Subject: Press tending arm for our forging customers

We place handling machines in forging shops, run them ourselves under contract and pay for every repair. We need a six-axis jointed arm on a pedestal, with tongs, to take hot billets from a conveyor and lay them in either of two presses. We expect to take 1,500 a year. It should be a middle-priced machine.

The arm must carry 16 kg at the tool face, tongs and billet together, and reach 1.55 m from its swing axis to the wrist centre. Billets are round, 65 to 80 mm across, and lie about 1 m above the floor. The conveyor may stand anywhere, so the arm must swing 180° either way, at 150°/s on its three main axes. It must turn a billet over, and lay it within 2 mm of the same spot every time.

Floor space between the presses is a circle of 1 m. Our lift truck takes 650 kg, pedestal included. The shops run three shifts amid scale, heat and spray, so we ask for IP54. The tool face must follow ISO 9409-1-50-4-M6, to fit the tooling we own. Our control cabinet gives 400 V for up to 7.8 kW of motors, and 24 V; the shops have air at 6 bar.

If air or power fails, the billet must not drop. A fitter must then be able to free the arm by hand, and it must still know its position when power returns. Our fitters work on site with ordinary tools, and should be able to change a motor or a worn part without stripping the arm.

We know your works as a machine builder that buys in castings and machines them. You can cut gear teeth, but you can't grind their flanks or generate curved bevel teeth, so please plan for that.

# The design

**Where the weight goes**

I start with the worst load: the arm stretched level with a billet in the tongs. I budget 38 kg for the lower arm, 42 kg for the upper arm with its motors, 12 kg for the wrist and 16 kg for tongs and billet. About the shoulder that makes (38 × 0.35 + 42 × 0.85 + 12 × 1.42 + 16 × 1.78) × 9.81 = about 930 N m.

The cabinet's 7.8 kW divides well into three motors of 2 kW and three of 0.6 kW. A 2 kW motor gives 8 N m, and through 127 to 1 I rate it at 940 N m, with 2,000 N m at peak. At 3,300 rpm the axis turns at 155°/s, which covers the 150 asked.

A motor at the elbow is the simple layout, but the motor alone weighs 9.4 kg and adds 65 N m at the shoulder. That makes 995 N m, too much before its gears are counted. So the elbow motor stays at the shoulder, and drives a 195 mm crank and a parallel rod. The rod also splits the load. The shoulder drive holds the lower arm and the upper arm's weight at the elbow, about 615 N m. The elbow drive holds the moment about the elbow, about 320 N m. Neither needs a spring or a counterweight.

The links are 705 mm and 755 mm, with the forearm's axis 135 mm above the elbow and the shoulder 100 mm ahead of the swing axis. With the elbow at its −60° end the wrist stands 1,450 mm from the shoulder, so the reach is 1,550 mm. The 300 mm pedestal lifts the shoulder to 915 mm, close to the billets. On the floor, the arm would lose about 50 mm of reach at their height.

**Gears this shop can make**

Bought cycloidal reducers would have less play, but they are sealed units that a fitter replaces whole. I choose three-stage spur trains, nearly all of whose parts serve axes 1, 2 and 3 alike, on catalogue tapered roller bearings. The last stage is module 3 with 14 and 75 teeth. At peak its teeth carry 2,000 / 0.1125 = 17.8 kN over 31 mm, which calls for case-hardened 16MnCr5. We cut the teeth, and an outside gear grinder finishes them.

The price is lost motion. With 0.03 mm of play in each mesh, axis 1 moves the billet by (0.03/112.5 + 0.03/350 + 0.03/1,350) × 1,913 = 0.7 mm. Pinions are graded and picked for the measured centres, and each motor slides in its pilot to set the first mesh.

The output gear must pass 2,000 N m through eight M10 screws on a 56 mm circle. Bare metal at a friction of 0.15 would hold 8 × 45 kN × 0.15 × 0.028 m = 1,500 N m and slip. A diamond-coated shim with a friction of 0.5 holds 5,000 N m.

**A full circle with a cable through it**

The swing motor rides on the turning frame, and its last pinion walks round a gear fixed to the base. That gear is hollow, with a 56 mm bore, so the harness rises through the axis. Its upper clamp stands high in a hood, and 420 mm of cable share the twist: 180 / 0.42 = about 430° a metre. Few robot cables are rated for so much, so before release I must find thin resolver cables that are, or let more length share the twist. Their life is then to be tested.

A fixed stop would cost the lug's width and part of the circle. Mine is a pin that the frame's lug tips 16° to either side against an anvil, so the axis works to ±180° and stops at ±181°. The drive's peak puts 2,000 / 0.28 = 7.1 kN on it. In a crash it bends, and is replaced: it is a piece of S355 plate on one dowel.

**Keeping the wrist small near the die**

Two motors in the wrist would sit in the heat and widen it. All three wrist motors go behind the elbow instead, where they also balance the forearm. One turns the forearm through 49 to 1. The others drive a tube and a shaft inside it, then spur pairs and bevels, with ratios of 44 and 41. The bevels have straight teeth, since we can't generate curved ones, and are lapped outside in pairs.

With the wrist bent square, tongs and billet ask 13 × 9.81 × 0.363 + 3 × 9.81 × 0.2 = 52 N m. Axis 5 gives 66 and axis 4 gives 78. Axis 6 gives 25 N m, enough for a 13 kg billet gripped 100 mm off its middle, which asks 13.

The tongs are a bought parallel gripper with 316 stainless fingers. Their 120° vees hold 63 to 82 mm, and the mouth opens to 86. A spring in the gripper, a check valve, and a valve that shuts the tongs at rest keep up the grip if air or power fails, but it only holds the billet once the vees are wider. A stainless plate shields the cylinder.

**Castings, plate and bar**

At 1,500 a year patterns pay, while pressure dies for parts this large would not. Base, frame, lower arm, crank, rod and forearm are sand cast in ductile iron, for stiffness and strong threads. The upper arm housing is A356 aluminium, as each kilogram there costs the shoulder 7 N m. Only the frame's lid and the rear cover are cast in gravity dies. The pedestal is plate: a rolled 10 mm shell between a 900 mm floor flange and a 30 mm top.

Gear pan, gear covers and motor plate each sit on one dowel in a round hole and one in a slot. Two round holes would jam, because their distance scatters by more than the dowels' play.

**Cables, assembly and service**

Motor cables pass sealing grommets in the frame. From the hood to the box behind the wrist motors, the harness lies in a closed fire sleeve. The tongs' hoses and sensor cable share another, clipped on both sides of the roll axis and of the wrist.

The swing gears go into the frame first, then bearing and base. Lower arm and crank are set between the gear cases, and the output gears are pushed in from outside. The upper arm and wrist are built on the bench. The harness is then threaded through the finished arm, and split clamps close round it. Each motor comes off with four screws, once the arm is propped, as the brake goes with the motor. On axes 2 and 3 the oil is drained first; the wrist motors need the rear cover and box floor off. The gear cases have no breather to let scale in, so they are filled by measure, and warm oil presses on the seals. How hard is still to be worked out, as the motors' seals bear only about 0.2 bar at full speed.

Every motor has a brake. Six buttons at the base release them one by one, from a 24 V feed that no stop cuts. In a power cut, a 24 V battery takes its place: it goes with each arm, on a plug that fits the base's power socket. With no counterweight, the arm drops when a button lifts the brake of axis 2 or 3, so it must be slung at the wrist first, which puts 615 / 0.705 = about 870 N on the sling, and a sign right above the buttons says so. The connector plate's upper screws hold it. The model below still lacks the wider vees, moved clamp and thicker tail asked for further on; all three hold up its release. A backup battery keeps the turn counts.

**Against the brief**

- 16 kg: met by the drives on the estimated moments, 615 and 320 N m against 940; the upper arm's tail, below, must be thickened and tested.
- Reach: met, 1,550 mm at shoulder height and about 1,547 at 1 m.
- Swing and speed: met, ±180° and 155°/s.
- Billets: met, 63 to 82 mm.
- Turning a billet over: missed. Axis 6 has the travel and the torque, but the 10 mm thick fingers grip too little of the billet's length. Gripped 100 mm off its middle, the billet asks 13 N m, and they hold 350 N × 0.01 m = 3.5 N m besides friction, or 3.5 × tan 30° = 2 N m with the tongs pointing down. So the vees must be wider and the billet gripped nearer its middle, by amounts to be worked out for the spring's grip alone, once the spring's force is fixed; their added weight comes off the billet's. With these tongs the controller keeps axis 6 within half a turn each way, as the hoses would bend too tightly beyond it.
- 2 mm placing: to be tested. Play gives 0.7 mm from axis 1 and 0.5 mm from the bend axis; flexing comes on top. Axis 1 repeats best when it always arrives from one side.
- Floor circle: met on the floor, 900 mm. The cabinet's plugs stand out past the flange at the rear, about 0.36 m up, and their room is to be checked.
- Mass: met. The budget is 558 kg, and adding up the pieces gives about 585 kg, or 595 with the oil, against 650.
- IP54 and three-shift life: to be tested, once the life of gears and bearings is worked out for your cycle.
- Tool face, 400 V and 7.8 kW: met, with four M6 threads on a 50 mm circle round a 31.5 mm pilot, and 3 × 2 + 3 × 0.6 = 7.8 kW of 400 V motors.
- Holding the billet, freeing the arm and keeping its position: the last is provided for, and so is freeing the arm once it is slung, but holding the billet is missed until the vees are wider; all to be tested with air and power cut.
- Repair on site: met for motors, stop pin and fingers; to be tried for the gears of axes 2 and 3 and for the wrist, which come off from outside, but whose shims and pinions must be matched on site; missed for the gears and bearing of axis 1, which can only be reached by lifting the arm off its base, and for the main harness, whose lowest clamp can only be reached by lifting the arm off its pedestal. That clamp must move into the base's rear box, under the service cover. Its place there among the boards and the new run of the leads are to be worked out, and drawing a new harness through is to be tried. For the gears and bearing, may your fitters lift the arm off whole with the truck?
- Price: not costed, so a middle price isn't shown. Castings, gear grinding and bought parts must be priced before release.

The weakest spot is the aluminium tail that the rod pulls on. With the elbow at 65° the rod's lever shrinks, and peak torque would put 2,000 / (0.195 × cos 65°) = 24 kN on it. That is about 140 MPa in bending and tension, near the yield of cast A356-T6. So the controller limits the elbow's peak torque to 2,000 N m times the cosine of the elbow's angle. At 65° that leaves 845 N m, against the 320 it has to hold, and about 60 MPa in the tail. But that load returns at every move, and sand-cast A356-T6 endures only about 60 MPa in fatigue, before any notch. So the tail must be thicker, by an amount to be worked out from the working cycle, and then tested. The elbow's torque limit and that of axis 6 are to be set in your cabinet's controller before the arm first runs.

design.py (build123d, millimetres) builds the pieces and their assembly, and ends with product, the parts list, where each made piece names the folder of its shop programs. Its other words: bodies: what moves as one, the first standing still; joins: how the copies of a body hold; joints: a tree, each at 0 in the pose drawn; stops: copies that meet at the end of a range; loops: pins that close a linkage; couples: gears, screws, belts and cables; followers: pushed along until they touch; order: each copy with the way it comes from, and how far; show: about six seconds of the product at work; stands: false if it is held, hung or bolted down; mounted: what a wall, door or bench holds; pushed: stays until it is moved on; yearly: how many are made in a year; spec: the ratings, loads, sizes and flows of such a product; drives: what moves each axis; tools: tool points with their payload; harnesses: wires and cables with their ends, holds and runs, cut to length; tolerances: datums, sizes and fits that matter, by piece. Part 1 of 5:

FILE: design.py
"""Six-axis press tending arm with a parallel rod: 1.55 m reach, 16 kg payload, on a pedestal, with billet tongs."""
import math
from collections import namedtuple
from functools import cache

from build123d import *


# Each link is drawn with x forward, y to its left and z up. A feature lies on a side ("+Y") at a level along that
# axis; its points give the two other coordinates in the order x, y, z. An outline is a list of circles (a, b, radius),
# anticlockwise, with a belt laid round them; a negative radius is a hollow corner. Turned steps are (diameter, from, to).
Seat = namedtuple("Seat", "name side level points steps")  # steps: (diameter, depth)
Tapped = namedtuple("Tapped", "name side level points d depth through pitch", defaults=(False, None))
Drilled = namedtuple("Drilled", "name side level points d depth sink", defaults=(None,))  # sink: (diameter, depth)
Reamed = namedtuple("Reamed", "name side level points d depth")
Slotted = namedtuple("Slotted", "name side level points d depth toward through", defaults=(False,))  # for dowels; toward: the hole or pilot that places the piece
Tick = namedtuple("Tick", "side level start end")
Turned = namedtuple("Turned", "outside inside grooves noses", defaults=((), (), ()))  # noses: (diameter, end) that a seal's lip rides up
Key = namedtuple("Key", "width height length depth")
Screw = namedtuple("Screw", "standard d length body places")
Bearing = namedtuple("Bearing", "bought bore outside width grams fits")  # fits: (place, shaft, housing)
Insert = namedtuple("Insert", "bought sizes seats")  # seats: (place, the copy that it is pressed into)


class Gear(namedtuple("Gear", "module teeth shift", defaults=(0,))):
    @property
    def tip(self):
        return self.module * (self.teeth + 2 + 2 * self.shift)


class Bevel(namedtuple("Bevel", "module teeth mate shift")):
    """Straight stub teeth. The apex is the origin, and the gear lies below it."""

    @property
    def cone(self):
        return math.atan2(self.teeth, self.mate)


def polar(r, angle, about=(0, 0)):
    return about[0] + r * math.cos(math.radians(angle)), about[1] + r * math.sin(math.radians(angle))


def circle_of(count, d, first=0, about=(0, 0)):
    return [polar(d / 2, first + 360 * k / count, about) for k in range(count)]


def both(points):
    """The points and their mirror images about the first axis."""
    return [(a, way * b) for a, b in points for way in (1, -1)]


def shifted(points, by):
    return [(a + by[0], b + by[1]) for a, b in points]


def oblong(a0, a1, b0, b1, r):
    return [(a0 + r, b0 + r, r), (a1 - r, b0 + r, r), (a1 - r, b1 - r, r), (a0 + r, b1 - r, r)]


def centres(pinion, wheel):
    return pinion.module * (pinion.teeth + wheel.teeth) / 2


def heading(start, end):
    return math.degrees(math.atan2(end[1] - start[1], end[0] - start[0]))


def at_distances(r, other, gap):
    """The point r from the origin and gap from another point, clockwise of it."""
    far = math.hypot(*other)
    return polar(r, math.degrees(math.atan2(other[1], other[0]) - math.acos((r * r + far * far - gap * gap) / (2 * r * far))))


def dowelled(side, level, hole, slot, d, depth, through=False):
    """A reamed hole that places a cover on one dowel, and a slot that clocks it on the other, whatever their distance."""
    return [Reamed("dowel hole", side, level, [hole], d, depth), Slotted("dowel slot", side, level, [slot], d, depth, hole, through)]


def cup_seat(d, depth, room):
    """Steps of a seat for a tapered roller bearing's outer ring, and of the room for its cage."""
    return [(d, depth), (room[0], depth + room[1])]


SHOULDER_AT = (100, 615)
LOWER_ARM, ELBOW_OFFSET, FOREARM, FLANGE, CRANK_R = 705, 135, 755, 85, 195
SWING, LEAN, PITCH = -88, 49, 36
BEND = -PITCH
RANGES = {"swing": (-180, 180), "shoulder": (-100, 110), "elbow": (-60, 65), "roll": (-200, 200), "bend": (-120, 120), "turn": (-400, 400)}

# ---- Fits and shop sizes
PRESS, SLIP, WIDE_SLIP = 0.04, 0.04, 0.1  # on a shaft's diameter: in a hub, in a pilot, and in a large pilot
HEAVY_PRESS = 0.07  # in the short hub of a slow wheel, whose fit bears the reversing peak torque
SEAT, WIDE_SEAT = 0.01, 0.03  # in a bearing (k5), and in a large tapered roller bearing (m6)
DOWEL_GRIP = 0.012  # oversize of a hardened dowel (m6)
SLOT_PLAY, SLOT_BAND, SLOT_ROOM = 0.025, 0.01, 0.5  # a dowel's slot: wider than the dowel, plus or minus, and room each way along it
SHIM = 0.5  # nominal; picked at assembly to preload each pair of tapered rollers and to set the bevels' backlash
CAP_GRIP = 0.3  # oversize of an end cap's rubber skin
LEAD_IN, RING_EDGE, DRAFT = 0.5, 0.4, 1.5
PRESSURE_ANGLE = 20
# After hardening, spur flanks are ground to DIN 3962 quality 5 from the finished journals or bore, and bevels are lapped in pairs.
# A gear grinder outside this shop does that, so the teeth are cut here to their finished size
SPUR_PLAY, BEVEL_PLAY = 0.03, 0.04  # backlash: spur pinions are graded by tooth thickness and picked for the measured centres; bevels are shimmed
# A tapered roller bearing's cage stands out at its small end. Its room behind the outer ring is (diameter, depth) to DIN 5418
CAGE_ROOM = {"32005": (41, 3), "30203": (34, 2), "32006": (48, 3), "32916": (102, 4)}
MOTOR_SLIDE = 0.3  # room in a motor's pilot, by which its mesh is set
NOSE_L, NOSE_ANGLE = 8, 15  # lead-in of a seal's track, DIN 3760
PLUG_RING, PLUG_FACE = (12.7, 18, 1.5), (20, 2)  # sealing ring under an oil plug, and its spot face
FLOAT, WAVE_T, WAVE_SQUEEZE = 1.5, 0.4, 0.3  # room behind a floating ball bearing, and the wave washer in it
STUB_ADDENDUM, STUB_DEDENDUM = 0.8, 1.0
COARSE = {3: 0.5, 4: 0.7, 5: 0.8, 6: 1, 8: 1.25, 10: 1.5, 12: 1.75, 16: 2, 20: 2.5}
CLEAR = {3: 3.4, 4: 4.5, 5: 5.5, 6: 6.6, 8: 9, 10: 11, 12: 13.5, 16: 18.5}
HEAD = {3: 5.5, 4: 7, 5: 8.5, 6: 10, 8: 13, 10: 16, 12: 18, 16: 24, 20: 30}
SOCKET = {3: 2.5, 4: 3, 5: 4, 6: 5, 8: 6, 10: 8, 12: 10, 16: 14, 20: 17}
TAP_RUN_OUT = 2.5  # pitches of drilled hole under a thread
MIDDLE = [(0, 0)]
# Every keyed hub is also pressed on, and the fit alone carries its peak torque; keys to DIN 6885 A, smaller in thin walls
SLOW_KEY, FAST_KEY, RING_KEY = Key(10, 8, 18, 5), Key(6, 6, 25, 3.5), Key(8, 7, 20, 4)
INPUT_KEY, SUN_KEY, SMALL_KEY = Key(5, 5, 20, 3), Key(3, 3, 16, 1.8), Key(3, 3, 10, 1.8)
MARK_H, TICK = 1.5, (1, 0.5)  # zero marks, by which the turn counts are set: a cast rib's height, an engraved tick's width and depth

# ---- Pedestal
PEDESTAL_D, PEDESTAL_H, FLOOR_FLANGE_D, FLOOR_FLANGE_T = 760, 300, 900, 20
SHELL_T, TOP_T, FLOOR_OPENING, TOP_OPENING = 10, 30, 700, 300
ANCHORS, ANCHOR_HOLE = circle_of(12, 830), 20
BASE_BOLTS = [(288, 0), *both([(-200, 260)])]
STOP_BAR, STOP_BAR_AT, STOP_BAR_SLANT = (64, 20, 16), (-118, 308), 25
STOP_BAR_SCREWS = [(-18, 0), (18, 0)]
STOP_BAR_HOLES = [Drilled("screw holes", "+Z", STOP_BAR[2], STOP_BAR_SCREWS, CLEAR[8], STOP_BAR[2], (14, 8))]
STOP_BAR_SPOTS = both([polar(a, 90 + STOP_BAR_SLANT, STOP_BAR_AT) for a, _ in STOP_BAR_SCREWS])
PEDESTAL_HOLES = [Tapped("base bolts", "+Z", TOP_T, BASE_BOLTS, 16, TOP_T, True), Tapped("stop bars", "+Z", TOP_T, STOP_BAR_SPOTS, 8, 16)]

# ---- The three main gear trains, 127 to 1; z is measured from the face of the inner bearings
MOTOR_PINION_Z, FAST_WHEEL_Z = Gear(1.25, 17), Gear(1.25, 79)
FAST_PINION_Z, SLOW_WHEEL_Z = Gear(1.5, 17), Gear(1.5, 87)
SLOW_PINION_Z, OUTPUT_Z = Gear(3, 14, 0.4), Gear(3, 75, -0.4)
FIRST_STAGE, SECOND_STAGE, LAST_STAGE = centres(MOTOR_PINION_Z, FAST_WHEEL_Z), centres(FAST_PINION_Z, SLOW_WHEEL_Z), centres(SLOW_PINION_Z, OUTPUT_Z)
TRAIN_SPAN, MOTOR_FACE = 58, 80
SHIMMED = TRAIN_SPAN - SHIM
MOTOR_PINION = Turned([(MOTOR_PINION_Z.tip, 41, 57), (17, 57, 62), (12 - SLIP, 62, 84)])
SHANK_FLAT = 1
FAST_SHAFT = Turned([(17 + SEAT, -13, 0), (21.5, 0, 1), (FAST_PINION_Z.tip, 1, 23), (20 + PRESS, 23, SHIMMED), (17 + SEAT, SHIMMED, 71)])
FAST_WHEEL = Turned([(34, 23, 42), (FAST_WHEEL_Z.tip, 42, 56)], [(20, 23, 56)])
SLOW_PROUD = 1  # the slow shaft's bearings stand out of their seats, which keeps a sound wall behind the room for their cages
SLOW_SHIMMED = SHIMMED - SLOW_PROUD
SLOW_SHAFT = Turned([(25 + SEAT, SLOW_PROUD - 15, SLOW_PROUD), (32 + HEAVY_PRESS, SLOW_PROUD, 22), (SLOW_PINION_Z.tip, 22, 56), (31, 56, SLOW_SHIMMED),
                     (25 + SEAT, SLOW_SHIMMED, 73 - SLOW_PROUD)])
SLOW_WHEEL = Turned([(SLOW_WHEEL_Z.tip, 2, 20), (52, 20, 22)], [(32, 2, 22)])
SLOW_WHEEL_HOLES = [Drilled("lightening holes", "+Z", 20, circle_of(6, 88, 30), 22, 18)]
FAST_KEY_AT, SLOW_KEY_AT = 40, 11
SLOW_BEARING, FAST_BEARING = (25, 47, 15), (17, 40, 13.25)  # pairs of tapered rollers, in seats that are bored in one set-up with the dowel holes
HUB_CIRCLE, HUB_PILOT, HUB_BORE, HUB_END, SEAL_TRACK = 56, 42, 35, 78, 75
HUB_SCREWS, HUB_DOWELS = both(circle_of(10, HUB_CIRCLE)[1:5]), circle_of(2, HUB_CIRCLE)
HUB_DOWEL_SLOT = (10, 17, *MIDDLE)  # radial in the arm and the crank, which the pilot centres; blind, so the dowels are captive
# A diamond-coated shim gives the hub joint a friction of 0.5: eight screws of 45 kN hold 5000 N m
FRICTION_SHIM, HUB_JOINT = (42.5, 70, 0.15), -30
HUB_FACE = HUB_JOINT + FRICTION_SHIM[2]
OUTPUT_GEAR = Turned([(HUB_PILOT - SLIP, -34, HUB_FACE), (SEAL_TRACK, HUB_FACE, -2), (80 + WIDE_SEAT, -2, 18), (88, 18, 24), (OUTPUT_Z.tip, 24, 55), (88, 55, SHIMMED),
                      (80 + WIDE_SEAT, SHIMMED, HUB_END)], [(HUB_BORE, -34, HUB_END)], noses=[(SEAL_TRACK, HUB_FACE)])
OUTPUT_GEAR_HOLES = [Drilled("hub screws", "+Z", HUB_END, HUB_SCREWS, CLEAR[10], HUB_END - HUB_FACE), Reamed("hub dowels", "-Z", HUB_FACE, HUB_DOWELS, 10, 15)]
FIXED_SCREWS, FIXED_PILOT, CABLE_BORE = circle_of(10, 82, 18), 64, 56
FOOT_SHIM, FOOT_JOINT = (64.5, 99, 0.15), -58  # diamond-coated too, between the fixed gear's foot and the base
FOOT_FACE = FOOT_JOINT + FOOT_SHIM[2]
FIXED_GEAR = Turned([(FIXED_PILOT + SEAT, -62, FOOT_FACE), (100, FOOT_FACE, 24), (OUTPUT_Z.tip, 24, 55), (SEAL_TRACK, 55, 72)],
                    [(CABLE_BORE, -62, 72)], noses=[(SEAL_TRACK, 72)])
FIXED_GEAR_HOLES = [Tapped("base screws", "-Z", FOOT_FACE, FIXED_SCREWS, 10, 22)]
WEB_DISHES = [[(60, 24), (68, 33), (92, 33), (100, 24)], [(60, 55), (68, 46), (92, 46), (100, 55)]]  # (r, z), as forged
WEB_FILLET = 8

# ---- Servo motors: flange, length, pilot, screw circle, shaft nose (diameter, length), pinion shank (diameter, length), shaft seal
Motor = namedtuple("Motor", "square length pilot circle screw flange nose shank seal")
MAIN_MOTOR = Motor(124, 180, 95, 135, 8, 12, (24, 18), (12, 22), (24, 40, 7))
WRIST_MOTOR = Motor(80, 150, 70, 90, 5, 8, (16, 16), (10, 24), (16, 28, 7))
PILOT_H, PILOT_RING, PILOT_GAP = 3, (91, 2), 1.5  # the O-ring is squeezed under the pilot's face, so that the motor can slide
MOTOR_SEAT = [(MAIN_MOTOR.pilot + MOTOR_SLIDE, PILOT_H + PILOT_GAP), (30, MOTOR_FACE - TRAIN_SPAN)]
MAIN_POWER_AT, MAIN_SIGNAL_AT, MAIN_SOCKET_Z = (80, 0), (76, 30), 138
WRIST_POWER_AT, WRIST_SIGNAL_AT, WRIST_MOTOR_LUGS = (0, -8), (0, 8), [(-28, 0), (28, 0)]

# ---- Base
BASE_R, BASE_H, BASE_RIM, BASE_WALL, BASE_REAR = 268, 158, 8, 12, -418
BASE_BOX = oblong(BASE_REAR + 2, -100, -185, 185, 26)
BASE_NOSE, NOSE_H = [(20, 0, 240), (251, 0, 60)], 48
BASE_FOOT, FOOT_H = [(-190, 120, 90), (-110, 120, 90), (*BASE_BOLTS[1], 40)], 32
BASE_FLOOR, SWING_BEARING_Z = (64, 76), 78
SWING_BEARING = (160, 295, 35)
SWING_INNER_SCREWS, SWING_OUTER_SCREWS = circle_of(12, 184), circle_of(12, 270, 15)
BASE_RIBS = {0: 24, 60: 24, 120: 50, 240: 24, 300: 24}  # angle: lower edge; the harness loops under the third
BOTTOM_SCREWS = both([polar(248, 25), polar(248, 85), (-300, 167), (-398, 120)])
BOTTOM_PLATE, BOTTOM_T = [(0, 0, 260), (-212, 204, -24), (-390, 158, 22), (-390, -158, 22), (-212, -204, -24)], 2
CONNECTOR_PLATE, CONNECTOR_T = oblong(-156, 156, 16, 150, 8), 3
CONNECTOR_WINDOW = oblong(-138, 138, 34, 132, 12)
CONNECTOR_SCREWS = [(y, z) for y in (-146, 0, 146) for z in (25, 141)]
SIGN, SIGN_T, SIGN_SCREWS = oblong(-156, 156, 128, 150, 8), 1, CONNECTOR_SCREWS[1::2]  # above the release buttons, under the plate's upper screws
POWER_AT, SIGNAL_AT, USER_AT, AIR_AT = (-10, 60), (105, 95), (-90, 52), (-120, 76)
POWER_CUT_OUT, POWER_SCREWS = (86, 35), both([(-51.5, 16), (51.5, 16)])  # size 16 B housing
PANEL_THREAD, PANEL_HOLE, STANDOFF_HOLE = 16, 16.3, 4.2
STOP_PAD, STOP_PIVOT, STOP_PIVOT_Z, HOLDER_SCREWS = 270, 12, 84, [(y, z) for y in (-34, 34) for z in (0, 21)]
GREASE_Z, GREASE_PIPE, WEEP_AT = SWING_BEARING_Z + SWING_BEARING[2] / 2, (8, 125), (0, BASE_FLOOR[1] + 4)
CLAMP, CLAMP_SCREWS, MAIN_BUNDLE, ARM_BUNDLE = (30, 56, 36), [(0, -20), (0, 20)], 25, 20
MOTOR_CABLE, RESOLVER_CABLE = 9.5, 4.6
BASE_CLAMP_AT, EARTH_AT, EARTH_BOSS_R, LUG_T, EARTH_WASHER = (-232, 54), (-228, -56), 11, 0.8, (6.4, 11, 0.7)
HATCH_Z, HATCH, HATCH_T, HATCH_WINDOW = BASE_H - 2, oblong(-406, -271, -172, 172, 14), 2, oblong(-390, -285, -158, 158, 10)
HATCH_SCREWS = [(x, y) for x in (-398, -278) for y in (-126, -42, 42, 126)]
BASE_HOLES = [
    Seat("bearing seat", "+Z", SWING_BEARING_Z + 5, MIDDLE, [(SWING_BEARING[1], 5)]),  # bearing and fixed gear are centred without play, in seats of one set-up
    Seat("gear seat", "+Z", SWING_BEARING_Z + 2, MIDDLE, [(120, 2), (FIXED_PILOT, 7), (CABLE_BORE, 22)]),
    Drilled("nose bolt", "+Z", NOSE_H, BASE_BOLTS[:1], CLEAR[16], NOSE_H),
    Drilled("foot bolts", "+Z", FOOT_H, BASE_BOLTS[1:], CLEAR[16], FOOT_H, (34, 1)),
    Drilled("bearing screws", "-Z", BASE_FLOOR[0], SWING_OUTER_SCREWS, CLEAR[10], 20, (18, 1)),
    Drilled("gear screws", "-Z", 58, FIXED_SCREWS, CLEAR[10], 22, (18, 11)),  # sunk, clear of the harness
    Tapped("bottom plate", "-Z", BASE_RIM, BOTTOM_SCREWS, 5, 11),
    Tapped("cable clamp", "-Z", BASE_CLAMP_AT[1], [(BASE_CLAMP_AT[0], y) for _, y in CLAMP_SCREWS], 6, 12),
    Tapped("earth screw", "-Z", BASE_CLAMP_AT[1], [EARTH_AT], 6, 13),
    Tapped("service cover", "+Z", HATCH_Z, HATCH_SCREWS, 5, 15, True),
    Tapped("connector plate", "-X", BASE_REAR, CONNECTOR_SCREWS, 5, 18, True),
    Tapped("stop holder", "+X", STOP_PAD, shifted(HOLDER_SCREWS, (0, STOP_PIVOT_Z)), 10, 22, True),
    Reamed("stop pivot", "+X", STOP_PAD, [(0, STOP_PIVOT_Z)], STOP_PIVOT, 20),
    Drilled("grease pipe", "-X", -BASE_R, [(0, GREASE_Z)], CLEAR[8], 18),
    Drilled("weep hole", "+Y", BASE_R, [WEEP_AT], 6, 22),
]

# ---- Stop of axis 1, about its pivot, with y up and z out of the base. The frame's lug tips the pin against an anvil of the holder, 1 degree past the range.
STOP_HOLDER, STOP_HOLDER_LOW = (92, 95, 32), -18
STOP_PIN_R, STOP_PIN_L, STOP_PIN_T, STOP_TILT = 12, 105, 20, 16
STOP_PIN = [(0, 0, STOP_PIN_R), *((way * (STOP_PIN_R - 4), STOP_PIN_L - 4, 4) for way in (1, -1))]
ANVIL_AT, ANVIL_R, STOP_FLARE, STOP_POCKET_H, SCALE_SLOT = 36, 20, 50, STOP_PIN_T + 0.5, 20  # scale falls out through the slot
ANVIL = polar(STOP_PIN_R + ANVIL_R, -STOP_TILT, polar(ANVIL_AT, 90 - STOP_TILT))
STOP_WALL = [(*ANVIL, -ANVIL_R), (*polar(50, 90 - STOP_FLARE, polar(STOP_PIN_R + ANVIL_R, 180 - STOP_FLARE, ANVIL)), STOP_PIN_R)]
STOP_POCKET = [(0, 0, STOP_PIN_R + 1), *STOP_WALL, *((-x, y, r) for x, y, r in STOP_WALL[::-1])]
STOP_HOLDER_HOLES = [Drilled("screw holes", "+Z", STOP_HOLDER[2], HOLDER_SCREWS, CLEAR[10], STOP_HOLDER[2], (18, 11)),
                     Reamed("pivot", "+Z", STOP_HOLDER[2], MIDDLE, STOP_PIVOT, 12)]
STOP_HOLDER_TICKS = [Tick("+Y", STOP_HOLDER_LOW + STOP_HOLDER[1], (0, STOP_POCKET_H - 1), (0, STOP_HOLDER[2] + 1))]
STOP_PIN_HOLES = [Drilled("pivot", "+Z", STOP_PIN_T, MIDDLE, STOP_PIVOT + 0.2, STOP_PIN_T)]
STOP_LUG_END, STOP_LUG_R, STOP_LUG_Z, STOP_PIN_ROOM = -289, 7, 171, 192  # under the motor

# ---- Boards: (length, width), holes
BOARD_T, STANDOFF_H = 1.6, 10
MEASURING_BOARD, MEASURING_HOLES, MEASURING_AT = (90, 120), both([(-40, 55), (40, 55)]), (-335, 92)
BRAKE_BOARD, BRAKE_HOLES, BRAKE_AT = (150, 38), [(x, y) for x in (-70, 0, 70) for y in (-14, 14)], (-20, 110)
BRAKE_BUTTONS, BUTTON_HOLE = [(x, 8) for x in (-55, -35, -15, 15, 35, 55)], 13
BATTERY, BATTERY_AT, BATTERY_SCREWS, BATTERY_LUG = (64, 36, 20), (-338, -132), [(-38, 0), (38, 0)], 7

# ---- Angle pieces: thickness (also the inner radius), foot length, width, outline of the upright (y, z)
Angle = namedtuple("Angle", "t foot width upright")
# The clamp stands high in the lid's hood, so that 420 mm of harness along axis 1 share its twist
CLAMP_BRACKET, CLAMP_BRACKET_AT = Angle(6, 54, 54, [(27, 276), (-27, 276)]), (46, 21, 212)
CLAMP_BRACKET_SCREWS, FRAME_CLAMP_Z = both([(-22, 18), (-44, 18)]), 263
CLAMP_BRACKET_HOLES = [Tapped("clamp screws", "+X", 2 * CLAMP_BRACKET.t, [(y, FRAME_CLAMP_Z) for _, y in CLAMP_SCREWS], 6, CLAMP_BRACKET.t, True)]
VALVE_BRACKET, VALVE_BRACKET_AT = Angle(2, 126, 110, [(55, 20), (-40, 122), (-55, 122)]), (190, 96)
VALVE_BRACKET_SCREWS, VALVE_AT, VALVE_SCREWS = both([(-110, 34)]), (-83, 22), [(0, -14), (0, 14)]
HEAT_SHIELD, SHIELD_SLOT, SHIELD_SCREWS = Angle(2, 64, 150, [(75, 84), (-75, 84)]), (116, 14), both([(-56, 28)])

# ---- Axis 1 gear case: the pan below, the turntable of the frame above
SWING_TRAIN_Z, PAN_SPLIT = 136, 160
SWING_MOTOR_AT = (-224, 31)  # beside the plane of the parallel rod, which dips past it when the arm leans back
SWING_FAST_AT = at_distances(167.5, SWING_MOTOR_AT, FIRST_STAGE)
SWING_SLOW_AT = at_distances(LAST_STAGE, SWING_FAST_AT, SECOND_STAGE)
PAN_FACE = SWING_BEARING_Z + SWING_BEARING[2]
PAN_SPIGOT, PAN_THROAT = SWING_BEARING[0] + SEAT, 106
PAN_FLOOR = (115, 133)  # carries the arm's overturning moment from the frame to the bearing
PAN_SECTION = [(0, 108), (PAN_SPIGOT / 2, 108), (PAN_SPIGOT / 2, PAN_FACE), (107, PAN_FACE), (109, PAN_FLOOR[0]), (219, PAN_FLOOR[0]), (225, 121), (226, 148), (250, 148),
               (251, PAN_SPLIT), (213, PAN_SPLIT), (211, 137), (207, PAN_FLOOR[1]), (110, PAN_FLOOR[1]), (106, 135), (0, 135)]
PAN_SCREWS, PAN_DOWELS = circle_of(8, 474, 22.5), circle_of(2, 474, 90)
SLOW_SEAT, FAST_SEAT = cup_seat(SLOW_BEARING[1], SLOW_BEARING[2] - SLOW_PROUD, CAGE_ROOM["32005"]), cup_seat(*FAST_BEARING[1:], CAGE_ROOM["30203"])
PAN_HOLES = [
    Seat("throat", "-Z", 108, MIDDLE, [(PAN_THROAT, 27)]),
    Seat("seal seat", "+Z", 135, MIDDLE, [(120, 17)]),
    Seat("slow shaft bearing", "+Z", SWING_TRAIN_Z, [SWING_SLOW_AT], SLOW_SEAT),
    Seat("fast shaft bearing", "+Z", SWING_TRAIN_Z, [SWING_FAST_AT], FAST_SEAT),
    *dowelled("+Z", PAN_SPLIT, *PAN_DOWELS, 8, 12, True),
    Drilled("frame screws", "-Z", 148, PAN_SCREWS, CLEAR[10], 12, (18, 2)),
    Tapped("bearing screws", "-Z", PAN_FACE, SWING_INNER_SCREWS, 10, 13.5),
]

# ---- Gear cases of axes 2 and 3; in a cover, x runs from the shoulder axis to the motor
CASE_ANGLE, CASE_INNER, CASE_OUTER, TRAIN_Y = 245, 118, 190, 140
CASE_SPLIT = TRAIN_Y + TRAIN_SPAN
SLOW_AT, FAST_AT, MOTOR_AT = (LAST_STAGE, 0), (LAST_STAGE + SECOND_STAGE, 0), (LAST_STAGE + SECOND_STAGE + FIRST_STAGE, 0)
COVER, COVER_RIM, COVER_T, COVER_HUB = [(0, 0, 140), (*MOTOR_AT, 88)], 19, 12, 100
COVER_CROWN = [(0, 0, 118), (*FAST_AT, 56)]
COVER_SCREWS = [(-130.5, 0), polar(78, 0, MOTOR_AT), *both([polar(130.5, 135), polar(130.5, 90), (100, 113), (195, 94.5), polar(78, 82, MOTOR_AT)])]
COVER_DOWELS, COVER_PLUG = both([(148, 103.5)]), (-92, 0)
COVER_HOLES = [
    Seat("output bearing", "-Z", TRAIN_SPAN, MIDDLE, [*cup_seat(110, 20, CAGE_ROOM["32916"]), (100, COVER_HUB - TRAIN_SPAN)]),
    Seat("slow shaft bearing", "-Z", TRAIN_SPAN, [SLOW_AT], SLOW_SEAT),
    Seat("fast shaft bearing", "-Z", TRAIN_SPAN, [FAST_AT], FAST_SEAT),
    *dowelled("-Z", TRAIN_SPAN, *COVER_DOWELS, 8, COVER_T, True),
    Seat("motor pilot", "+Z", MOTOR_FACE, [MOTOR_AT], MOTOR_SEAT),
    Tapped("motor screws", "+Z", MOTOR_FACE, circle_of(4, MAIN_MOTOR.circle, 45, MOTOR_AT), 8, 15),
    Drilled("cover screws", "+Z", TRAIN_SPAN + COVER_T, COVER_SCREWS, CLEAR[8], COVER_T, (14, 2)),
    Tapped("oil plug", "-Z", TRAIN_SPAN, [COVER_PLUG], 12, 21, True, 1.5),
    Seat("plug face", "+Z", MOTOR_FACE - 1, [COVER_PLUG], [PLUG_FACE]),
]


def on_case(points):
    """Points or circles of a cover, as (x, z) of the frame."""
    return [(*polar(p[1], CASE_ANGLE + 90, polar(p[0], CASE_ANGLE, SHOULDER_AT)), *p[2:]) for p in points]


# ---- Turning frame
V_RING_R, TURNTABLE_R, TURNTABLE_EDGE = 253, 264, 166
TURNTABLE = [(0, PAN_SPLIT), (V_RING_R, PAN_SPLIT), (V_RING_R, TURNTABLE_EDGE), (TURNTABLE_R, TURNTABLE_EDGE), (TURNTABLE_R, 180), (150, 206), (0, 208)]
TURNTABLE_ROOM = [(0, PAN_SPLIT), (215, PAN_SPLIT), (213, 180), (150, SWING_TRAIN_Z + TRAIN_SPAN), (0, SWING_TRAIN_Z + TRAIN_SPAN)]
LIFTING_EYE, LIFTING_HOLE = (-72, 700), 28
TOWER = [(125, 197, 25), (365, 300, -210), (*SHOULDER_AT, 144), (*LIFTING_EYE, 32), (*on_case([MOTOR_AT])[0], 92), (-64, 197, 25)]
BRIDGE, BRIDGE_TOP, BRIDGE_ROOM = oblong(-84, 146, -150, 150, 10), 338, oblong(-71, 133, -105, 105, 16)
LID, LID_T, LID_SCREWS, LID_GLAND, GLAND_HOLE = oblong(-84, 146, -115, 115, 6), 5, both([(-77.5, 90), (139.5, 90)]), (16, 21), 32
HOOD, HOOD_H = oblong(-59, 52, -21, 63, 20), 190
LID_HOLES = [Drilled("screw holes", "-Z", 0, LID_SCREWS, CLEAR[5], LID_T), Seat("gland", "+Z", HOOD_H, [LID_GLAND], [(GLAND_HOLE, LID_T)])]
SIDE_WAY, INNER_WAY, REAR_WAY, WAY_D, WAY_WALL = (-36, 243), (-33, 258), (SWING_MOTOR_AT[1], 240), 38, 13
GLAND_BORES = [(0, MOTOR_CABLE - 0.3), (11, RESOLVER_CABLE - 0.2)]  # each cable is sealed in a bore of its own
FRAME_PLUG, FRAME_PLUG_Z = (185, 65), 202  # axis 1 is filled, dipped and sucked empty here
TURNTABLE_BOSS, TURNTABLE_BOSS_Z = (-184, 150, 14), 193
DRAIN_FACE, DRAINS = -104, [(142, 307), (-142, 307)]  # of axes 2 and 3
SHOULDER_BUFFERS, BUFFER = [(171, 459), (-72, 497)], (20.2, 56, 50)  # meet the lower arm 4 degrees past its range
FRAME_HOLES = [
    Seat("seal seat", "-Z", SWING_TRAIN_Z + TRAIN_SPAN, MIDDLE, [(95, 8), (84, 18)]),
    Seat("slow shaft bearing", "-Z", SWING_TRAIN_Z + TRAIN_SPAN, [SWING_SLOW_AT], SLOW_SEAT),
    Seat("fast shaft bearing", "-Z", SWING_TRAIN_Z + TRAIN_SPAN, [SWING_FAST_AT], FAST_SEAT),
    Tapped("pan screws", "-Z", PAN_SPLIT, PAN_SCREWS, 10, 17.5),
    Reamed("pan dowels", "-Z", PAN_SPLIT, PAN_DOWELS, 8, 11),
    Seat("motor pilot", "+Z", SWING_TRAIN_Z + MOTOR_FACE, [SWING_MOTOR_AT], MOTOR_SEAT),
    Tapped("motor screws", "+Z", SWING_TRAIN_Z + MOTOR_FACE, circle_of(4, MAIN_MOTOR.circle, 45, SWING_MOTOR_AT), 8, 15),
    Seat("plug faces", "-X", DRAIN_FACE, DRAINS, [PLUG_FACE]),
    *(feature for side, way in (("+Y", 1), ("-Y", -1)) for feature in (
        Seat("output bearing", side, way * (TRAIN_Y + 18), [SHOULDER_AT], [(110, 27), (104, 40)]),
        Seat("slow shaft bearing", side, way * TRAIN_Y, on_case([SLOW_AT]), SLOW_SEAT),
        Seat("fast shaft bearing", side, way * TRAIN_Y, on_case([FAST_AT]), FAST_SEAT),
        Tapped("cover screws", side, way * CASE_SPLIT, on_case(COVER_SCREWS), 8, 18),
        Reamed("cover dowels", side, way * CASE_SPLIT, on_case(COVER_DOWELS), 8, 11))),
]
FRAME_JIG_HOLES = [
    Tapped("lid screws", "+Z", BRIDGE_TOP, LID_SCREWS, 5, 11),
    Tapped("clamp bracket", "+Z", CLAMP_BRACKET_AT[2], shifted([(-x, y) for x, y in CLAMP_BRACKET_SCREWS], CLAMP_BRACKET_AT), 6, 10),
    Tapped("oil plug", "+Z", FRAME_PLUG_Z, [FRAME_PLUG], 12, 20, True, 1.5),
    Tapped("buffers", "-Y", CASE_INNER, SHOULDER_BUFFERS, 20, 35),
    Tapped("drain plugs", "-X", DRAIN_FACE, DRAINS, 12, 15, pitch=1.5),
    Drilled("drains", "-X", DRAIN_FACE, DRAINS, 10, 84),
]

# ---- Lower arm; rows are (z, rear, front, right, left, corner radius)
ARM_ROWS = [(0, -84, 86, -105, 105, 14), (70, -68, 88, -105, 105, 16), (150, -50, 88, -100, 100, 18), (250, -46, 88, -89, 89, 20),
            (460, -46, 86, -82, 82, 20), (520, -45, 72, -79, 79, 20), (610, -42, 46, -76, 76, 18), (LOWER_ARM, -41, 41, -76, 76, 18)]
ARM_WALL = 7
ARM_FLANK, ARM_FLANK_Y = [(x, z, 16) for x, z in ((-18, 300), (58, 300), (58, 470), (34, 528), (-18, 528))], (74, 84)  # flat sides that step in to the neck
CHEEK_R, CHEEK_FACE, CHEEK_GAP, CRANK_WINDOW = 89, 110, (-88, 80), 235
HEAD_R, HEAD_FACE, CABLE_SLOT = 45, 80, (590, 22)
ARM_CLAMP_AT, ARM_CLAMP_PAD, CLAMP_PLATE = (22, 435), (-48, -34), (58, 34, 4)
ARM_EARTH_AT, ARM_EARTH_PAD = (-42, 188), (84, 69)  # inside the front wall, behind the crank's window
ARM_BUFFER, ARM_BUFFER_AT, ARM_BUFFER_SCREWS = (140, 28, 14), (87, 488), [(-45, 0), (45, 0)]
ROD_BUFFER, ROD_BUFFER_AT, ROD_BUFFER_PAD = (25, 8, 6, 10), (-44, 532), (-46, -33)  # meets the rod's eye 3 degrees past the range
ARM_HOLES = [
    Seat("gear pilot", "+Y", CHEEK_FACE, MIDDLE, [(HUB_PILOT, 5), (34, 30)]),
    Tapped("hub screws", "+Y", CHEEK_FACE, HUB_SCREWS, 10, 30, True),
    Slotted("hub dowels", "+Y", CHEEK_FACE, HUB_DOWELS, *HUB_DOWEL_SLOT),
    Seat("support bearing", "-Y", -CHEEK_FACE, MIDDLE, [(125, 13), (118, 22)]),
    *(feature for side, way in (("+Y", 1), ("-Y", -1)) for feature in (
        Seat("elbow pin", side, way * HEAD_FACE, [(0, LOWER_ARM)], [(30, 25)]),
        Tapped("elbow screw", side, way * 55, [(0, LOWER_ARM)], 12, 33, True))),
    Drilled("cable clamp", "-X", ARM_CLAMP_PAD[0], [(ARM_CLAMP_AT[0] + y, ARM_CLAMP_AT[1]) for _, y in CLAMP_SCREWS], CLEAR[6], 14),
    Tapped("buffer", "+X", ARM_BUFFER_AT[0], [(y, ARM_BUFFER_AT[1]) for y, _ in ARM_BUFFER_SCREWS], 6, 16, True),
    Tapped("rod buffer", "-X", ROD_BUFFER_PAD[0], [ROD_BUFFER_AT], 6, 13, True),
    Tapped("earth screw", "-X", ARM_EARTH_PAD[1], [ARM_EARTH_AT], 6, 10),
]
ELBOW_BEARING_Y = 94
ELBOW_PIN = Turned([(30 + SEAT, 55 + SHIM, 111), (37, 111, 116)], [(CLEAR[12], 55 + SHIM, 101), (20, 101, 116)])
OUTPUT_SEAL_Z = (-14, -2 - CAGE_ROOM["32916"][1])
CARRIER_BORES = [(95, *OUTPUT_SEAL_Z), (CAGE_ROOM["32916"][0], OUTPUT_SEAL_Z[1], -2)]
SEAL_CARRIER = Turned([(104 + PRESS, -22, -9), (109.5, -9, -2)], [(84, -22, OUTPUT_SEAL_Z[0]), *CARRIER_BORES])
BEARING_CARRIER = Turned([(100 + SEAT, -43, -30), (104 + PRESS, -30, -9), (109.5, -9, -2)], [(84, -43, OUTPUT_SEAL_Z[0]), *CARRIER_BORES])

# ---- Crank and parallel rod
PIN_FACE, PIN_D, PIN_SEAT, CRANK_BACK = -60, 25, 32.5, -86
CRANK_WEB = [(0, 0, 54), (-CRANK_R, 0, 33)]
CRANK_HOLES = [
    Seat("gear pilot", "-Y", -CHEEK_FACE, MIDDLE, [(HUB_PILOT, 5), (34, 50)]),
    Tapped("hub screws", "-Y", -CHEEK_FACE, HUB_SCREWS, 10, 26),
    Slotted("hub dowels", "-Y", -CHEEK_FACE, HUB_DOWELS, *HUB_DOWEL_SLOT),
    Seat("pin seat", "+Y", PIN_FACE, [(-CRANK_R, 0)], [(PIN_D, PIN_SEAT)]),
    Tapped("pin screw", "+Y", PIN_FACE - PIN_SEAT, [(-CRANK_R, 0)], 8, 17.5, True),
]
ROD_Y, ROD_W, ROD_T, ROD_EYE_R, ROD_BEARING_Y = -44, 28, 22, 36, (-55.5, -32.5)
ROD_OUTLINE = [(0, 0, ROD_EYE_R), (110, 110, -100), (92, 520, -82), (4, 660, 30), (0, LOWER_ARM, ROD_EYE_R), (-25, 678, 28), (-120, 520, -100), (-120, 110, -100)]
ROD_EYES = [(0, 0), (0, LOWER_ARM)]
ROD_HOLES = [Seat("bearing seats", "+Y", ROD_Y + ROD_W / 2, ROD_EYES, [(52 + SLIP, 25.5), (46, ROD_W)])]  # with a gap for retaining compound
ROD_PIN = Turned([(PIN_D + PRESS / 2, -92, PIN_FACE), (31, PIN_FACE, ROD_BEARING_Y[0]), (PIN_D + SEAT, ROD_BEARING_Y[0], -32.7)], [(CLEAR[8], -92, -32.7)])
PIN_WASHER = (8.4, 32, 3)

# ---- Wrist drives at the rear of the upper arm, about the forearm's axis; z of a turned piece is x of the arm
HOUSING_SPLIT, MOTOR_PLATE_T = -28, 16
WRIST_MOTOR_FACE = HOUSING_SPLIT - MOTOR_PLATE_T
ROLL_MOTOR_Z, ROLL_INPUT_Z = Gear(0.8, 15, 0.3), Gear(0.8, 105, -0.3)
ROLL_PINION_Z, ROLL_WHEEL_Z = Gear(1.25, 15, 0.3), Gear(1.25, 105, -0.3)
WRIST_PINION_Z, BEND_WHEEL_Z, TURN_WHEEL_Z = Gear(1, 15, 0.3), Gear(1, 121, -0.3), Gear(1, 113, -0.3)
ROLL_SHAFT_AT = polar(centres(ROLL_PINION_Z, ROLL_WHEEL_Z), -6)
WRIST_MOTORS_AT = [polar(centres(ROLL_MOTOR_Z, ROLL_INPUT_Z), -95, ROLL_SHAFT_AT), polar(centres(WRIST_PINION_Z, BEND_WHEEL_Z), 27), polar(centres(WRIST_PINION_Z, TURN_WHEEL_Z), 200)]
ROLL_PINION = Turned([(10 - SLIP, -52, HOUSING_SPLIT), (16, HOUSING_SPLIT, 0), (ROLL_MOTOR_Z.tip, 0, 12)], grooves=[(10, -9.5, 0.5)])  # a stiff neck, and room for the hob
BEND_PINION = Turned([(10 - SLIP, -52, HOUSING_SPLIT), (12, HOUSING_SPLIT, -13), (WRIST_PINION_Z.tip, -13, -1)])
TURN_PINION = Turned([(10 - SLIP, -52, HOUSING_SPLIT), (12, HOUSING_SPLIT, -26), (WRIST_PINION_Z.tip, -26, -14)])
ROLL_SHAFT = Turned([(12 + SEAT, -36, HOUSING_SPLIT), (14, HOUSING_SPLIT, 0), (15 + PRESS / 2, 0, 13), (ROLL_PINION_Z.tip, 13, 33), (16, 33, 34), (12 + SEAT, 34, 42)])
ROLL_INPUT_WHEEL = Turned([(ROLL_INPUT_Z.tip, 1, 11), (26, 11, 13)], [(15, 1, 13)])
ROLL_SCREWS = circle_of(8, 66, 22.5)
ROLL_WHEEL = Turned([(ROLL_WHEEL_Z.tip, 14, 32), (88, 32, 36), (52 - SLIP, 36, 40)], [(104, 14, 22), (33, 22, 33), (37, 33, 40)])
ROLL_WHEEL_HOLES = [Drilled("forearm screws", "-Z", 22, ROLL_SCREWS, CLEAR[6], 14)]
BEND_WHEEL = Turned([(BEND_WHEEL_Z.tip, -12, -2), (32, -2, 2)], [(20, -12, 2)])
BEND_WHEEL_HOLES = [Drilled("lightening holes", "-Z", -12, circle_of(6, 76, 30), 24, 10)]
TURN_WHEEL = Turned([(16, HOUSING_SPLIT, -25), (TURN_WHEEL_Z.tip, -25, -15)], [(10, HOUSING_SPLIT, -15)])
TURN_WHEEL_HOLES = [Drilled("lightening holes", "+Z", -15, circle_of(6, 68, 30), 24, 10)]
# A long bush holds the overhung turn sun square, and the drive shaft has room to bow in the tube
SHAFT_BUSH, BUSH_FLOOR = (10, 14, 20), 587
DRIVE_TUBE = Turned([(20 + PRESS, -13, 2), (25 + SEAT, 2, 40), (28, 40, 578), (25 + SEAT, 578, 586), (20 + PRESS, 586, 607)],
                    [(13, -13, BUSH_FLOOR), (SHAFT_BUSH[1], BUSH_FLOOR, 607)])
# The drive shaft's ball bearing locates it both ways: between a shoulder and a circlip on the shaft, and a shoulder and a cap in the plate
SHAFT_BEARING_X, SHAFT_CLIP, SHAFT_CAP_FACE, SHAFT_CAP_SCREWS = (-37, -30), (7.6, 11.5, 0.8), WRIST_MOTOR_FACE - 4, circle_of(3, 30, 90)
DRIVE_SHAFT = Turned([(8 + SEAT / 2, -40, SHAFT_BEARING_X[1]), (10 + PRESS / 2, SHAFT_BEARING_X[1], -15), (11, -15, BUSH_FLOOR - 2),
                      (SHAFT_BUSH[0] - SLIP, BUSH_FLOOR - 2, 608), (9 + PRESS / 2, 608, 626)],
                     grooves=[(SHAFT_CLIP[0], SHAFT_BEARING_X[0] - 0.9, SHAFT_BEARING_X[0])])
SHAFT_CAP = Turned([(38, SHAFT_CAP_FACE, WRIST_MOTOR_FACE), (22 - WIDE_SLIP, WRIST_MOTOR_FACE, SHAFT_BEARING_X[0])], [(0, SHAFT_CAP_FACE, -42), (18, -42, SHAFT_BEARING_X[0])])
SHAFT_CAP_HOLES = [Drilled("screw holes", "-Z", SHAFT_CAP_FACE, SHAFT_CAP_SCREWS, CLEAR[3], 4)]
ROLL_KEY_AT, TUBE_KEYS_AT, SHAFT_KEYS_AT = 6.5, (-5.5, 596.5), (-21.5, 617)
END_KEYS = (SMALL_KEY, SUN_KEY)

# ---- Upper arm housing; rows are (x, bottom, top, right, left, corner radius)
HOUSING_FRONT = 262
HOUSING_ROWS = [(HOUSING_SPLIT, -83, 85, -92, 133, 56), (28, -83, 85, -92, 131, 56), (80, -80, 82, -90, 102, 62), (145, -77, 77, -80, 81, 68),
                (210, -75, 75, -75, 75, 70), (HOUSING_FRONT, -75, 75, -75, 75, 70)]
EAR_ROWS = [(-16, -194, -20, 70, 118, 12), (35, -194, -12, 70, 118, 14), (110, -140, -8, 58, 102, 16), (200, -56, -10, 20, 54, 14)]
ELBOW_AT, EAR_R, EAR_GAP, EAR_FACE = (0, -ELBOW_OFFSET), 68, 83, 125
TAIL_AT, HEAD_ROOM = (-CRANK_R, -ELBOW_OFFSET), 122
GEAR_ROOM, GEAR_ROOM_END = [(0, 0, 71), (*WRIST_MOTORS_AT[2], 13), (0, -1, 70), (*WRIST_MOTORS_AT[0], 15), (*ROLL_SHAFT_AT, 47)], 34
HOUSING_ROOM = [(0, 62), (68, 62), (62, 222), (0, 222)]  # (r, x)
PLATE_SCREWS, PLATE_DOWELS = [(-62, 58), (-56, -65), (48, 72), (110, 50), (114, -50), (36, -76)], [(-82, 12), (82, 66)]
VALVE_PAD, VALVE_PAD_Z = oblong(136, 240, -32, 32, 10), 82

HOUSING_RIB, HOUSING_RIB_ENDS = oblong(30, 44, 40, 90, 6), {"-Y": -76, "+Y": 104}
ELBOW_BUFFER, ELBOW_BUFFERS, ELBOW_BUFFER_Z = (32, 16, 8, 14), both([(118, 44)]), -116  # meet the lower arm 2 degrees past the range
ELBOW_SEAT = [*cup_seat(55, EAR_FACE - ELBOW_BEARING_Y, CAGE_ROOM["32006"]), (42, EAR_FACE - EAR_GAP)]
HOUSING_HOLES = [
    Seat("rear bearing", "-X", GEAR_ROOM_END, MIDDLE, [(110, 22), (102, 28)]),
    Seat("roll shaft bearing", "-X", GEAR_ROOM_END, [ROLL_SHAFT_AT], [(28, 8 + FLOAT)]),
    Tapped("plate screws", "-X", HOUSING_SPLIT, PLATE_SCREWS, 6, 14),
    Reamed("plate dowels", "-X", HOUSING_SPLIT, PLATE_DOWELS, 6, 9),
    Seat("front bearing", "+X", HOUSING_FRONT, MIDDLE, [(110, 34), (102, 40)]),
    Seat("left elbow bearing", "+Y", EAR_FACE, [ELBOW_AT], ELBOW_SEAT),
    Seat("right elbow bearing", "-Y", -EAR_FACE, [ELBOW_AT], ELBOW_SEAT),
    Seat("pin seat", "+Y", PIN_FACE, [TAIL_AT], [(PIN_D, PIN_SEAT)]),
    Tapped("pin screw", "+Y", PIN_FACE - PIN_SEAT, [TAIL_AT], 8, 15),
    *(Tapped(name, "+Z", VALVE_PAD_Z, shifted([(y, x) for x, y in points], VALVE_BRACKET_AT), d, 12)
      for name, points, d in (("bracket screws", VALVE_BRACKET_SCREWS, 6), ("valve screws", shifted(VALVE_SCREWS, VALVE_AT), 4))),
]
HOUSING_JIG_HOLES = [Tapped("buffers", "-Z", ELBOW_BUFFER_Z, ELBOW_BUFFERS, 8, 17)]
MOTOR_PLATE = [(-88, -52, 13), (-50, -66, 14), (42, -84, 12), (100, -84, 12), (95, -22, 38), (77, 28, 56), (-36, 28, 56), (-88, 8, 13)]
PLATE_PLUG = (-10, 50)
MOTOR_PLATE_HOLES = [
    Seat("drive shaft bearing", "-X", WRIST_MOTOR_FACE, MIDDLE, [(22, SHAFT_BEARING_X[1] - WRIST_MOTOR_FACE), (18, MOTOR_PLATE_T)]),
    Tapped("cap screws", "-X", WRIST_MOTOR_FACE, SHAFT_CAP_SCREWS, 3, 8),
    Seat("roll shaft bearing", "+X", HOUSING_SPLIT, [ROLL_SHAFT_AT], [(28, 8), (23, 9)]),
    *dowelled("+X", HOUSING_SPLIT, *PLATE_DOWELS[::-1], 6, 9),
    Seat("motor pilots", "-X", WRIST_MOTOR_FACE, WRIST_MOTORS_AT, [(WRIST_MOTOR.pilot + MOTOR_SLIDE, 4), (22, MOTOR_PLATE_T)]),
    Tapped("motor screws", "-X", WRIST_MOTOR_FACE, [p for m in WRIST_MOTORS_AT for p in circle_of(4, WRIST_MOTOR.circle, 45, m)], 5, 10),
    Drilled("plate screws", "-X", WRIST_MOTOR_FACE, PLATE_SCREWS, CLEAR[6], MOTOR_PLATE_T, (11, 7)),
    Tapped("grease plug", "-X", WRIST_MOTOR_FACE, [PLATE_PLUG], 12, MOTOR_PLATE_T, True, 1.5),
]

# ---- Connection box behind the wrist motors
BOX_FACE, BOX_FLOOR_T, BOX_DEPTH, BOX_WALL = WRIST_MOTOR_FACE - WRIST_MOTOR.length, 5, 58, 5
BOX = [(-96, 38, 38), (-74, -36, 36), (78, -100, 46), (96, 38, 38)]
BOX_SCREWS = [polar(r - 24, angle, (y, z)) for (y, z, r), angle in zip(BOX, (135, 225, 300, 45))]
BOX_GLAND, BOX_WINDOW, ARM_USER_AT, ARM_AIR_AT = (6, -72), 36, (-78, 48), (-42, 48)
BOX_FLOOR_SCREWS = [(y + a, z + b) for y, z in WRIST_MOTORS_AT for a, b in WRIST_MOTOR_LUGS]
BOX_FLOOR_HOLES = [Tapped("cover screws", "+Z", BOX_FLOOR_T, BOX_SCREWS, 5, BOX_FLOOR_T, True)]
SCREW_WELL, WELL_FLOOR = 14, 7
REAR_COVER_HOLES = [Drilled("cover screws", "-Z", 0, [(a, -b) for a, b in BOX_SCREWS], CLEAR[5], WELL_FLOOR)]

# ---- Forearm: (r, z) of the outside and of the cored inside
WRIST_JOINT, WRIST_PILOT, JOURNAL_R = 587, 132, (80 + WIDE_SEAT) / 2
FOREARM_OUTSIDE = [(JOURNAL_R, 36), (JOURNAL_R, 58), (39, 60), (39, 224), (JOURNAL_R, 226), (JOURNAL_R, 248 + SHIM), (45, 248 + SHIM), (45, 264), (74, 264), (74, 282), (57, 304),
                   (52, 568), (52, 575), (70, 575), (70, WRIST_JOINT), ((WRIST_PILOT - WIDE_SLIP) / 2, WRIST_JOINT), ((WRIST_PILOT - WIDE_SLIP) / 2, 590)]
FOREARM_INSIDE = [(26, 36), (26, 62), (31, 72), (31, 262), (46, 280), (50, 304), (45, 550), (38, 566), (38, 578), (42, 578), (42, 590)]
FOREARM_BLENDS, FOREARM_MARK = [((74, 282), 12), ((57, 304), 30)], Tick("+X", 74, (0, 271), (0, 277))
WRIST_SCREW_ANGLES = (42, 90, 138, 222, 270, 318)
WRIST_SCREWS, WRIST_DOWEL = [polar(60, angle) for angle in WRIST_SCREW_ANGLES], [polar(58, 66)]
FOREARM_HOLES = [
    Tapped("wheel screws", "-Z", 36, ROLL_SCREWS, 6, 14),
    Drilled("wrist screws", "+Z", 590, WRIST_SCREWS, CLEAR[6], 15),
    Reamed("wrist dowel", "+Z", 590, WRIST_DOWEL, 6, 15),
]
BEARING_DISC = Turned([(84 + 2 * PRESS, 578, 590)], [(37, 578, 585 + FLOAT), (31, 585 + FLOAT, 590)])

# ---- Wrist, about its centre
WRIST_REAR, WRIST_R, WRIST_HALF = WRIST_JOINT - FOREARM, 64, 75
WRIST_ROWS = [(WRIST_REAR, -72, 72, -72, 72, 68), (-135, -69, 69, -74, 74, 48), (-80, -64, 64, -74, 74, 22), (0, -62, 62, -74, 74, 14)]
WRIST_LOBES = [(0, -WRIST_HALF), (WRIST_R - 0.5, -WRIST_HALF), (WRIST_R + 1, -22), (57, -12), (57, 12), (WRIST_R + 1, 22), (WRIST_R - 0.5, WRIST_HALF), (0, WRIST_HALF)]  # (r, y)
WRIST_SLOT, SLOT_ANGLE, SCOOP = 27, 136, (-112, 35, 42)  # scoop: rear end, half width, floor
SCOOP_BOSS, SCOOP_BOSS_H = (-90, 0, 11), 6
SUN_Z, INPUT_Z = Gear(1, 30), Gear(1, 42)
PINION_Y = centres(SUN_Z, INPUT_Z)
BEVEL_PINION_Z, RING_Z = Bevel(2, 12, 47, 0.3), Bevel(2, 47, 12, -0.3)
MITRE_Z = Bevel(2, 20, 20, 0)
PINION_HEAD = [(14.1, -47.5), (14.1, -46.4), (10.6, -35)]  # (r, z)
RING_RIM = [(47.2, -20), (47.2, -11), (35.5, -8.3), (35.5, -11)]
MITRE_HEAD = [(21.1, -21), (21.1, -18.9), (15.1, -13.5)]
BEND_SUN = Turned([(27, 586, 592), (SUN_Z.tip, 592, 604), (27, 604, 607)], [(20, 586, 607)])
TURN_SUN = Turned([(SUN_Z.tip, 608, 620), (17, 620, 626)], [(9, 608, 626)])
INPUT_GEAR, INPUT_KEY_AT = Turned([(INPUT_Z.tip, -12.5, -2.5), (24, -2.5, 12.5)], [(13, -12.5, 12.5)]), -149
CARTRIDGE_BACK, CARTRIDGE_FACE, CARTRIDGE_NOSE, TAPER_W, CARTRIDGE_SCREWS = -128, -122, -55, 11.75, circle_of(4, 49.5, 45)
PINION_SHAFT = Turned([(13 + PRESS / 2, -161.5, -136.5), (15, -136.5, CARTRIDGE_NOSE + SHIM), (20, CARTRIDGE_NOSE + SHIM, -47.5)])
PINION_THREAD, PINION_NUT = (15, 1, -136.5, -126), (15, 25, 8)  # the self-locking nut sets the preload of the two tapered rollers
CARTRIDGE = Turned([(57, CARTRIDGE_BACK, CARTRIDGE_FACE), (42 - SLIP, CARTRIDGE_FACE, CARTRIDGE_NOSE)],
                   [(35, CARTRIDGE_BACK, CARTRIDGE_BACK + TAPER_W), (30, CARTRIDGE_BACK + TAPER_W, CARTRIDGE_NOSE - TAPER_W), (35, CARTRIDGE_NOSE - TAPER_W, CARTRIDGE_NOSE)])
CARTRIDGE_HOLES = [Drilled("screw holes", "-Z", CARTRIDGE_BACK, CARTRIDGE_SCREWS, CLEAR[4], 6)]
PINIONS_AT = [(PINION_Y, 0), (-PINION_Y, 0)]
RING_SCREWS = circle_of(6, 54, 30)
BEND_RING_BORE, BEND_RING_HOLES = 42, [Drilled("screw holes", "-Z", -20, RING_SCREWS, CLEAR[5], 9, (9.5, 4))]
# The drum turns on two opposed tapered rollers. The side cover's shim preloads them, through the spacer and the turn ring gear,
# against that gear's crossed roller bearing, which the bearing cap clamps in the housing.
# A shim behind each ring gear sets its backlash, first of axis 6, then of axis 5; the pinions' shims put their cones on the apex
RING_BEARING, RING_BEARING_Y = (40, 65, 10), -71
TURN_RING_BORE, TURN_RING_HUB = 25, [(RING_BEARING[0] + SEAT, -35, SHIM - 25), (47, SHIM - 25, -20)]
DRUM_HUB, DRUM_END = 66, 47 - SHIM
MITRE_SHAFT, MITRE_KEY_AT = Turned([(TURN_RING_BORE + PRESS, -70, -46.5), (30 + SEAT, -46.5, SHIM - 24), (35, SHIM - 24, -21)]), -58.5
MITRE_SPACER = Turned([(38, -47, -41)], [(30 + WIDE_SLIP, -47, -41)])
# The mitre wheel is clipped into its own bearing before the drum goes in; the draw screw then pulls the tool shaft into its socket
MITRE_PILOT, MITRE_HEXAGON, MITRE_FLOOR, MITRE_BEARING_X = 19, (16, -27, -19), -28.5, (-41.5, -32.5)
MITRE_WHEEL = Turned([(15 + SEAT, -44, MITRE_BEARING_X[1] + SHIM), (26, MITRE_BEARING_X[1] + SHIM, -21)],
                     [(6, -44, MITRE_FLOOR), (16.2, MITRE_FLOOR, MITRE_HEXAGON[2]), (MITRE_PILOT, MITRE_HEXAGON[2], -13.5)], [(14.3, -42.6, MITRE_BEARING_X[0])])
# The bore is stepped, so that each seal passes the windows and the slot clear and meets only the lead-in of its own land
DRUM_BORES, DRUM_RELIEF, DRUM_SEALS, DRUM_GROOVE = (98, 100), 102, (-18.5, 18.5), (4.9, 2.2)  # groove of a PTFE rotary piston seal: under the bore, wide
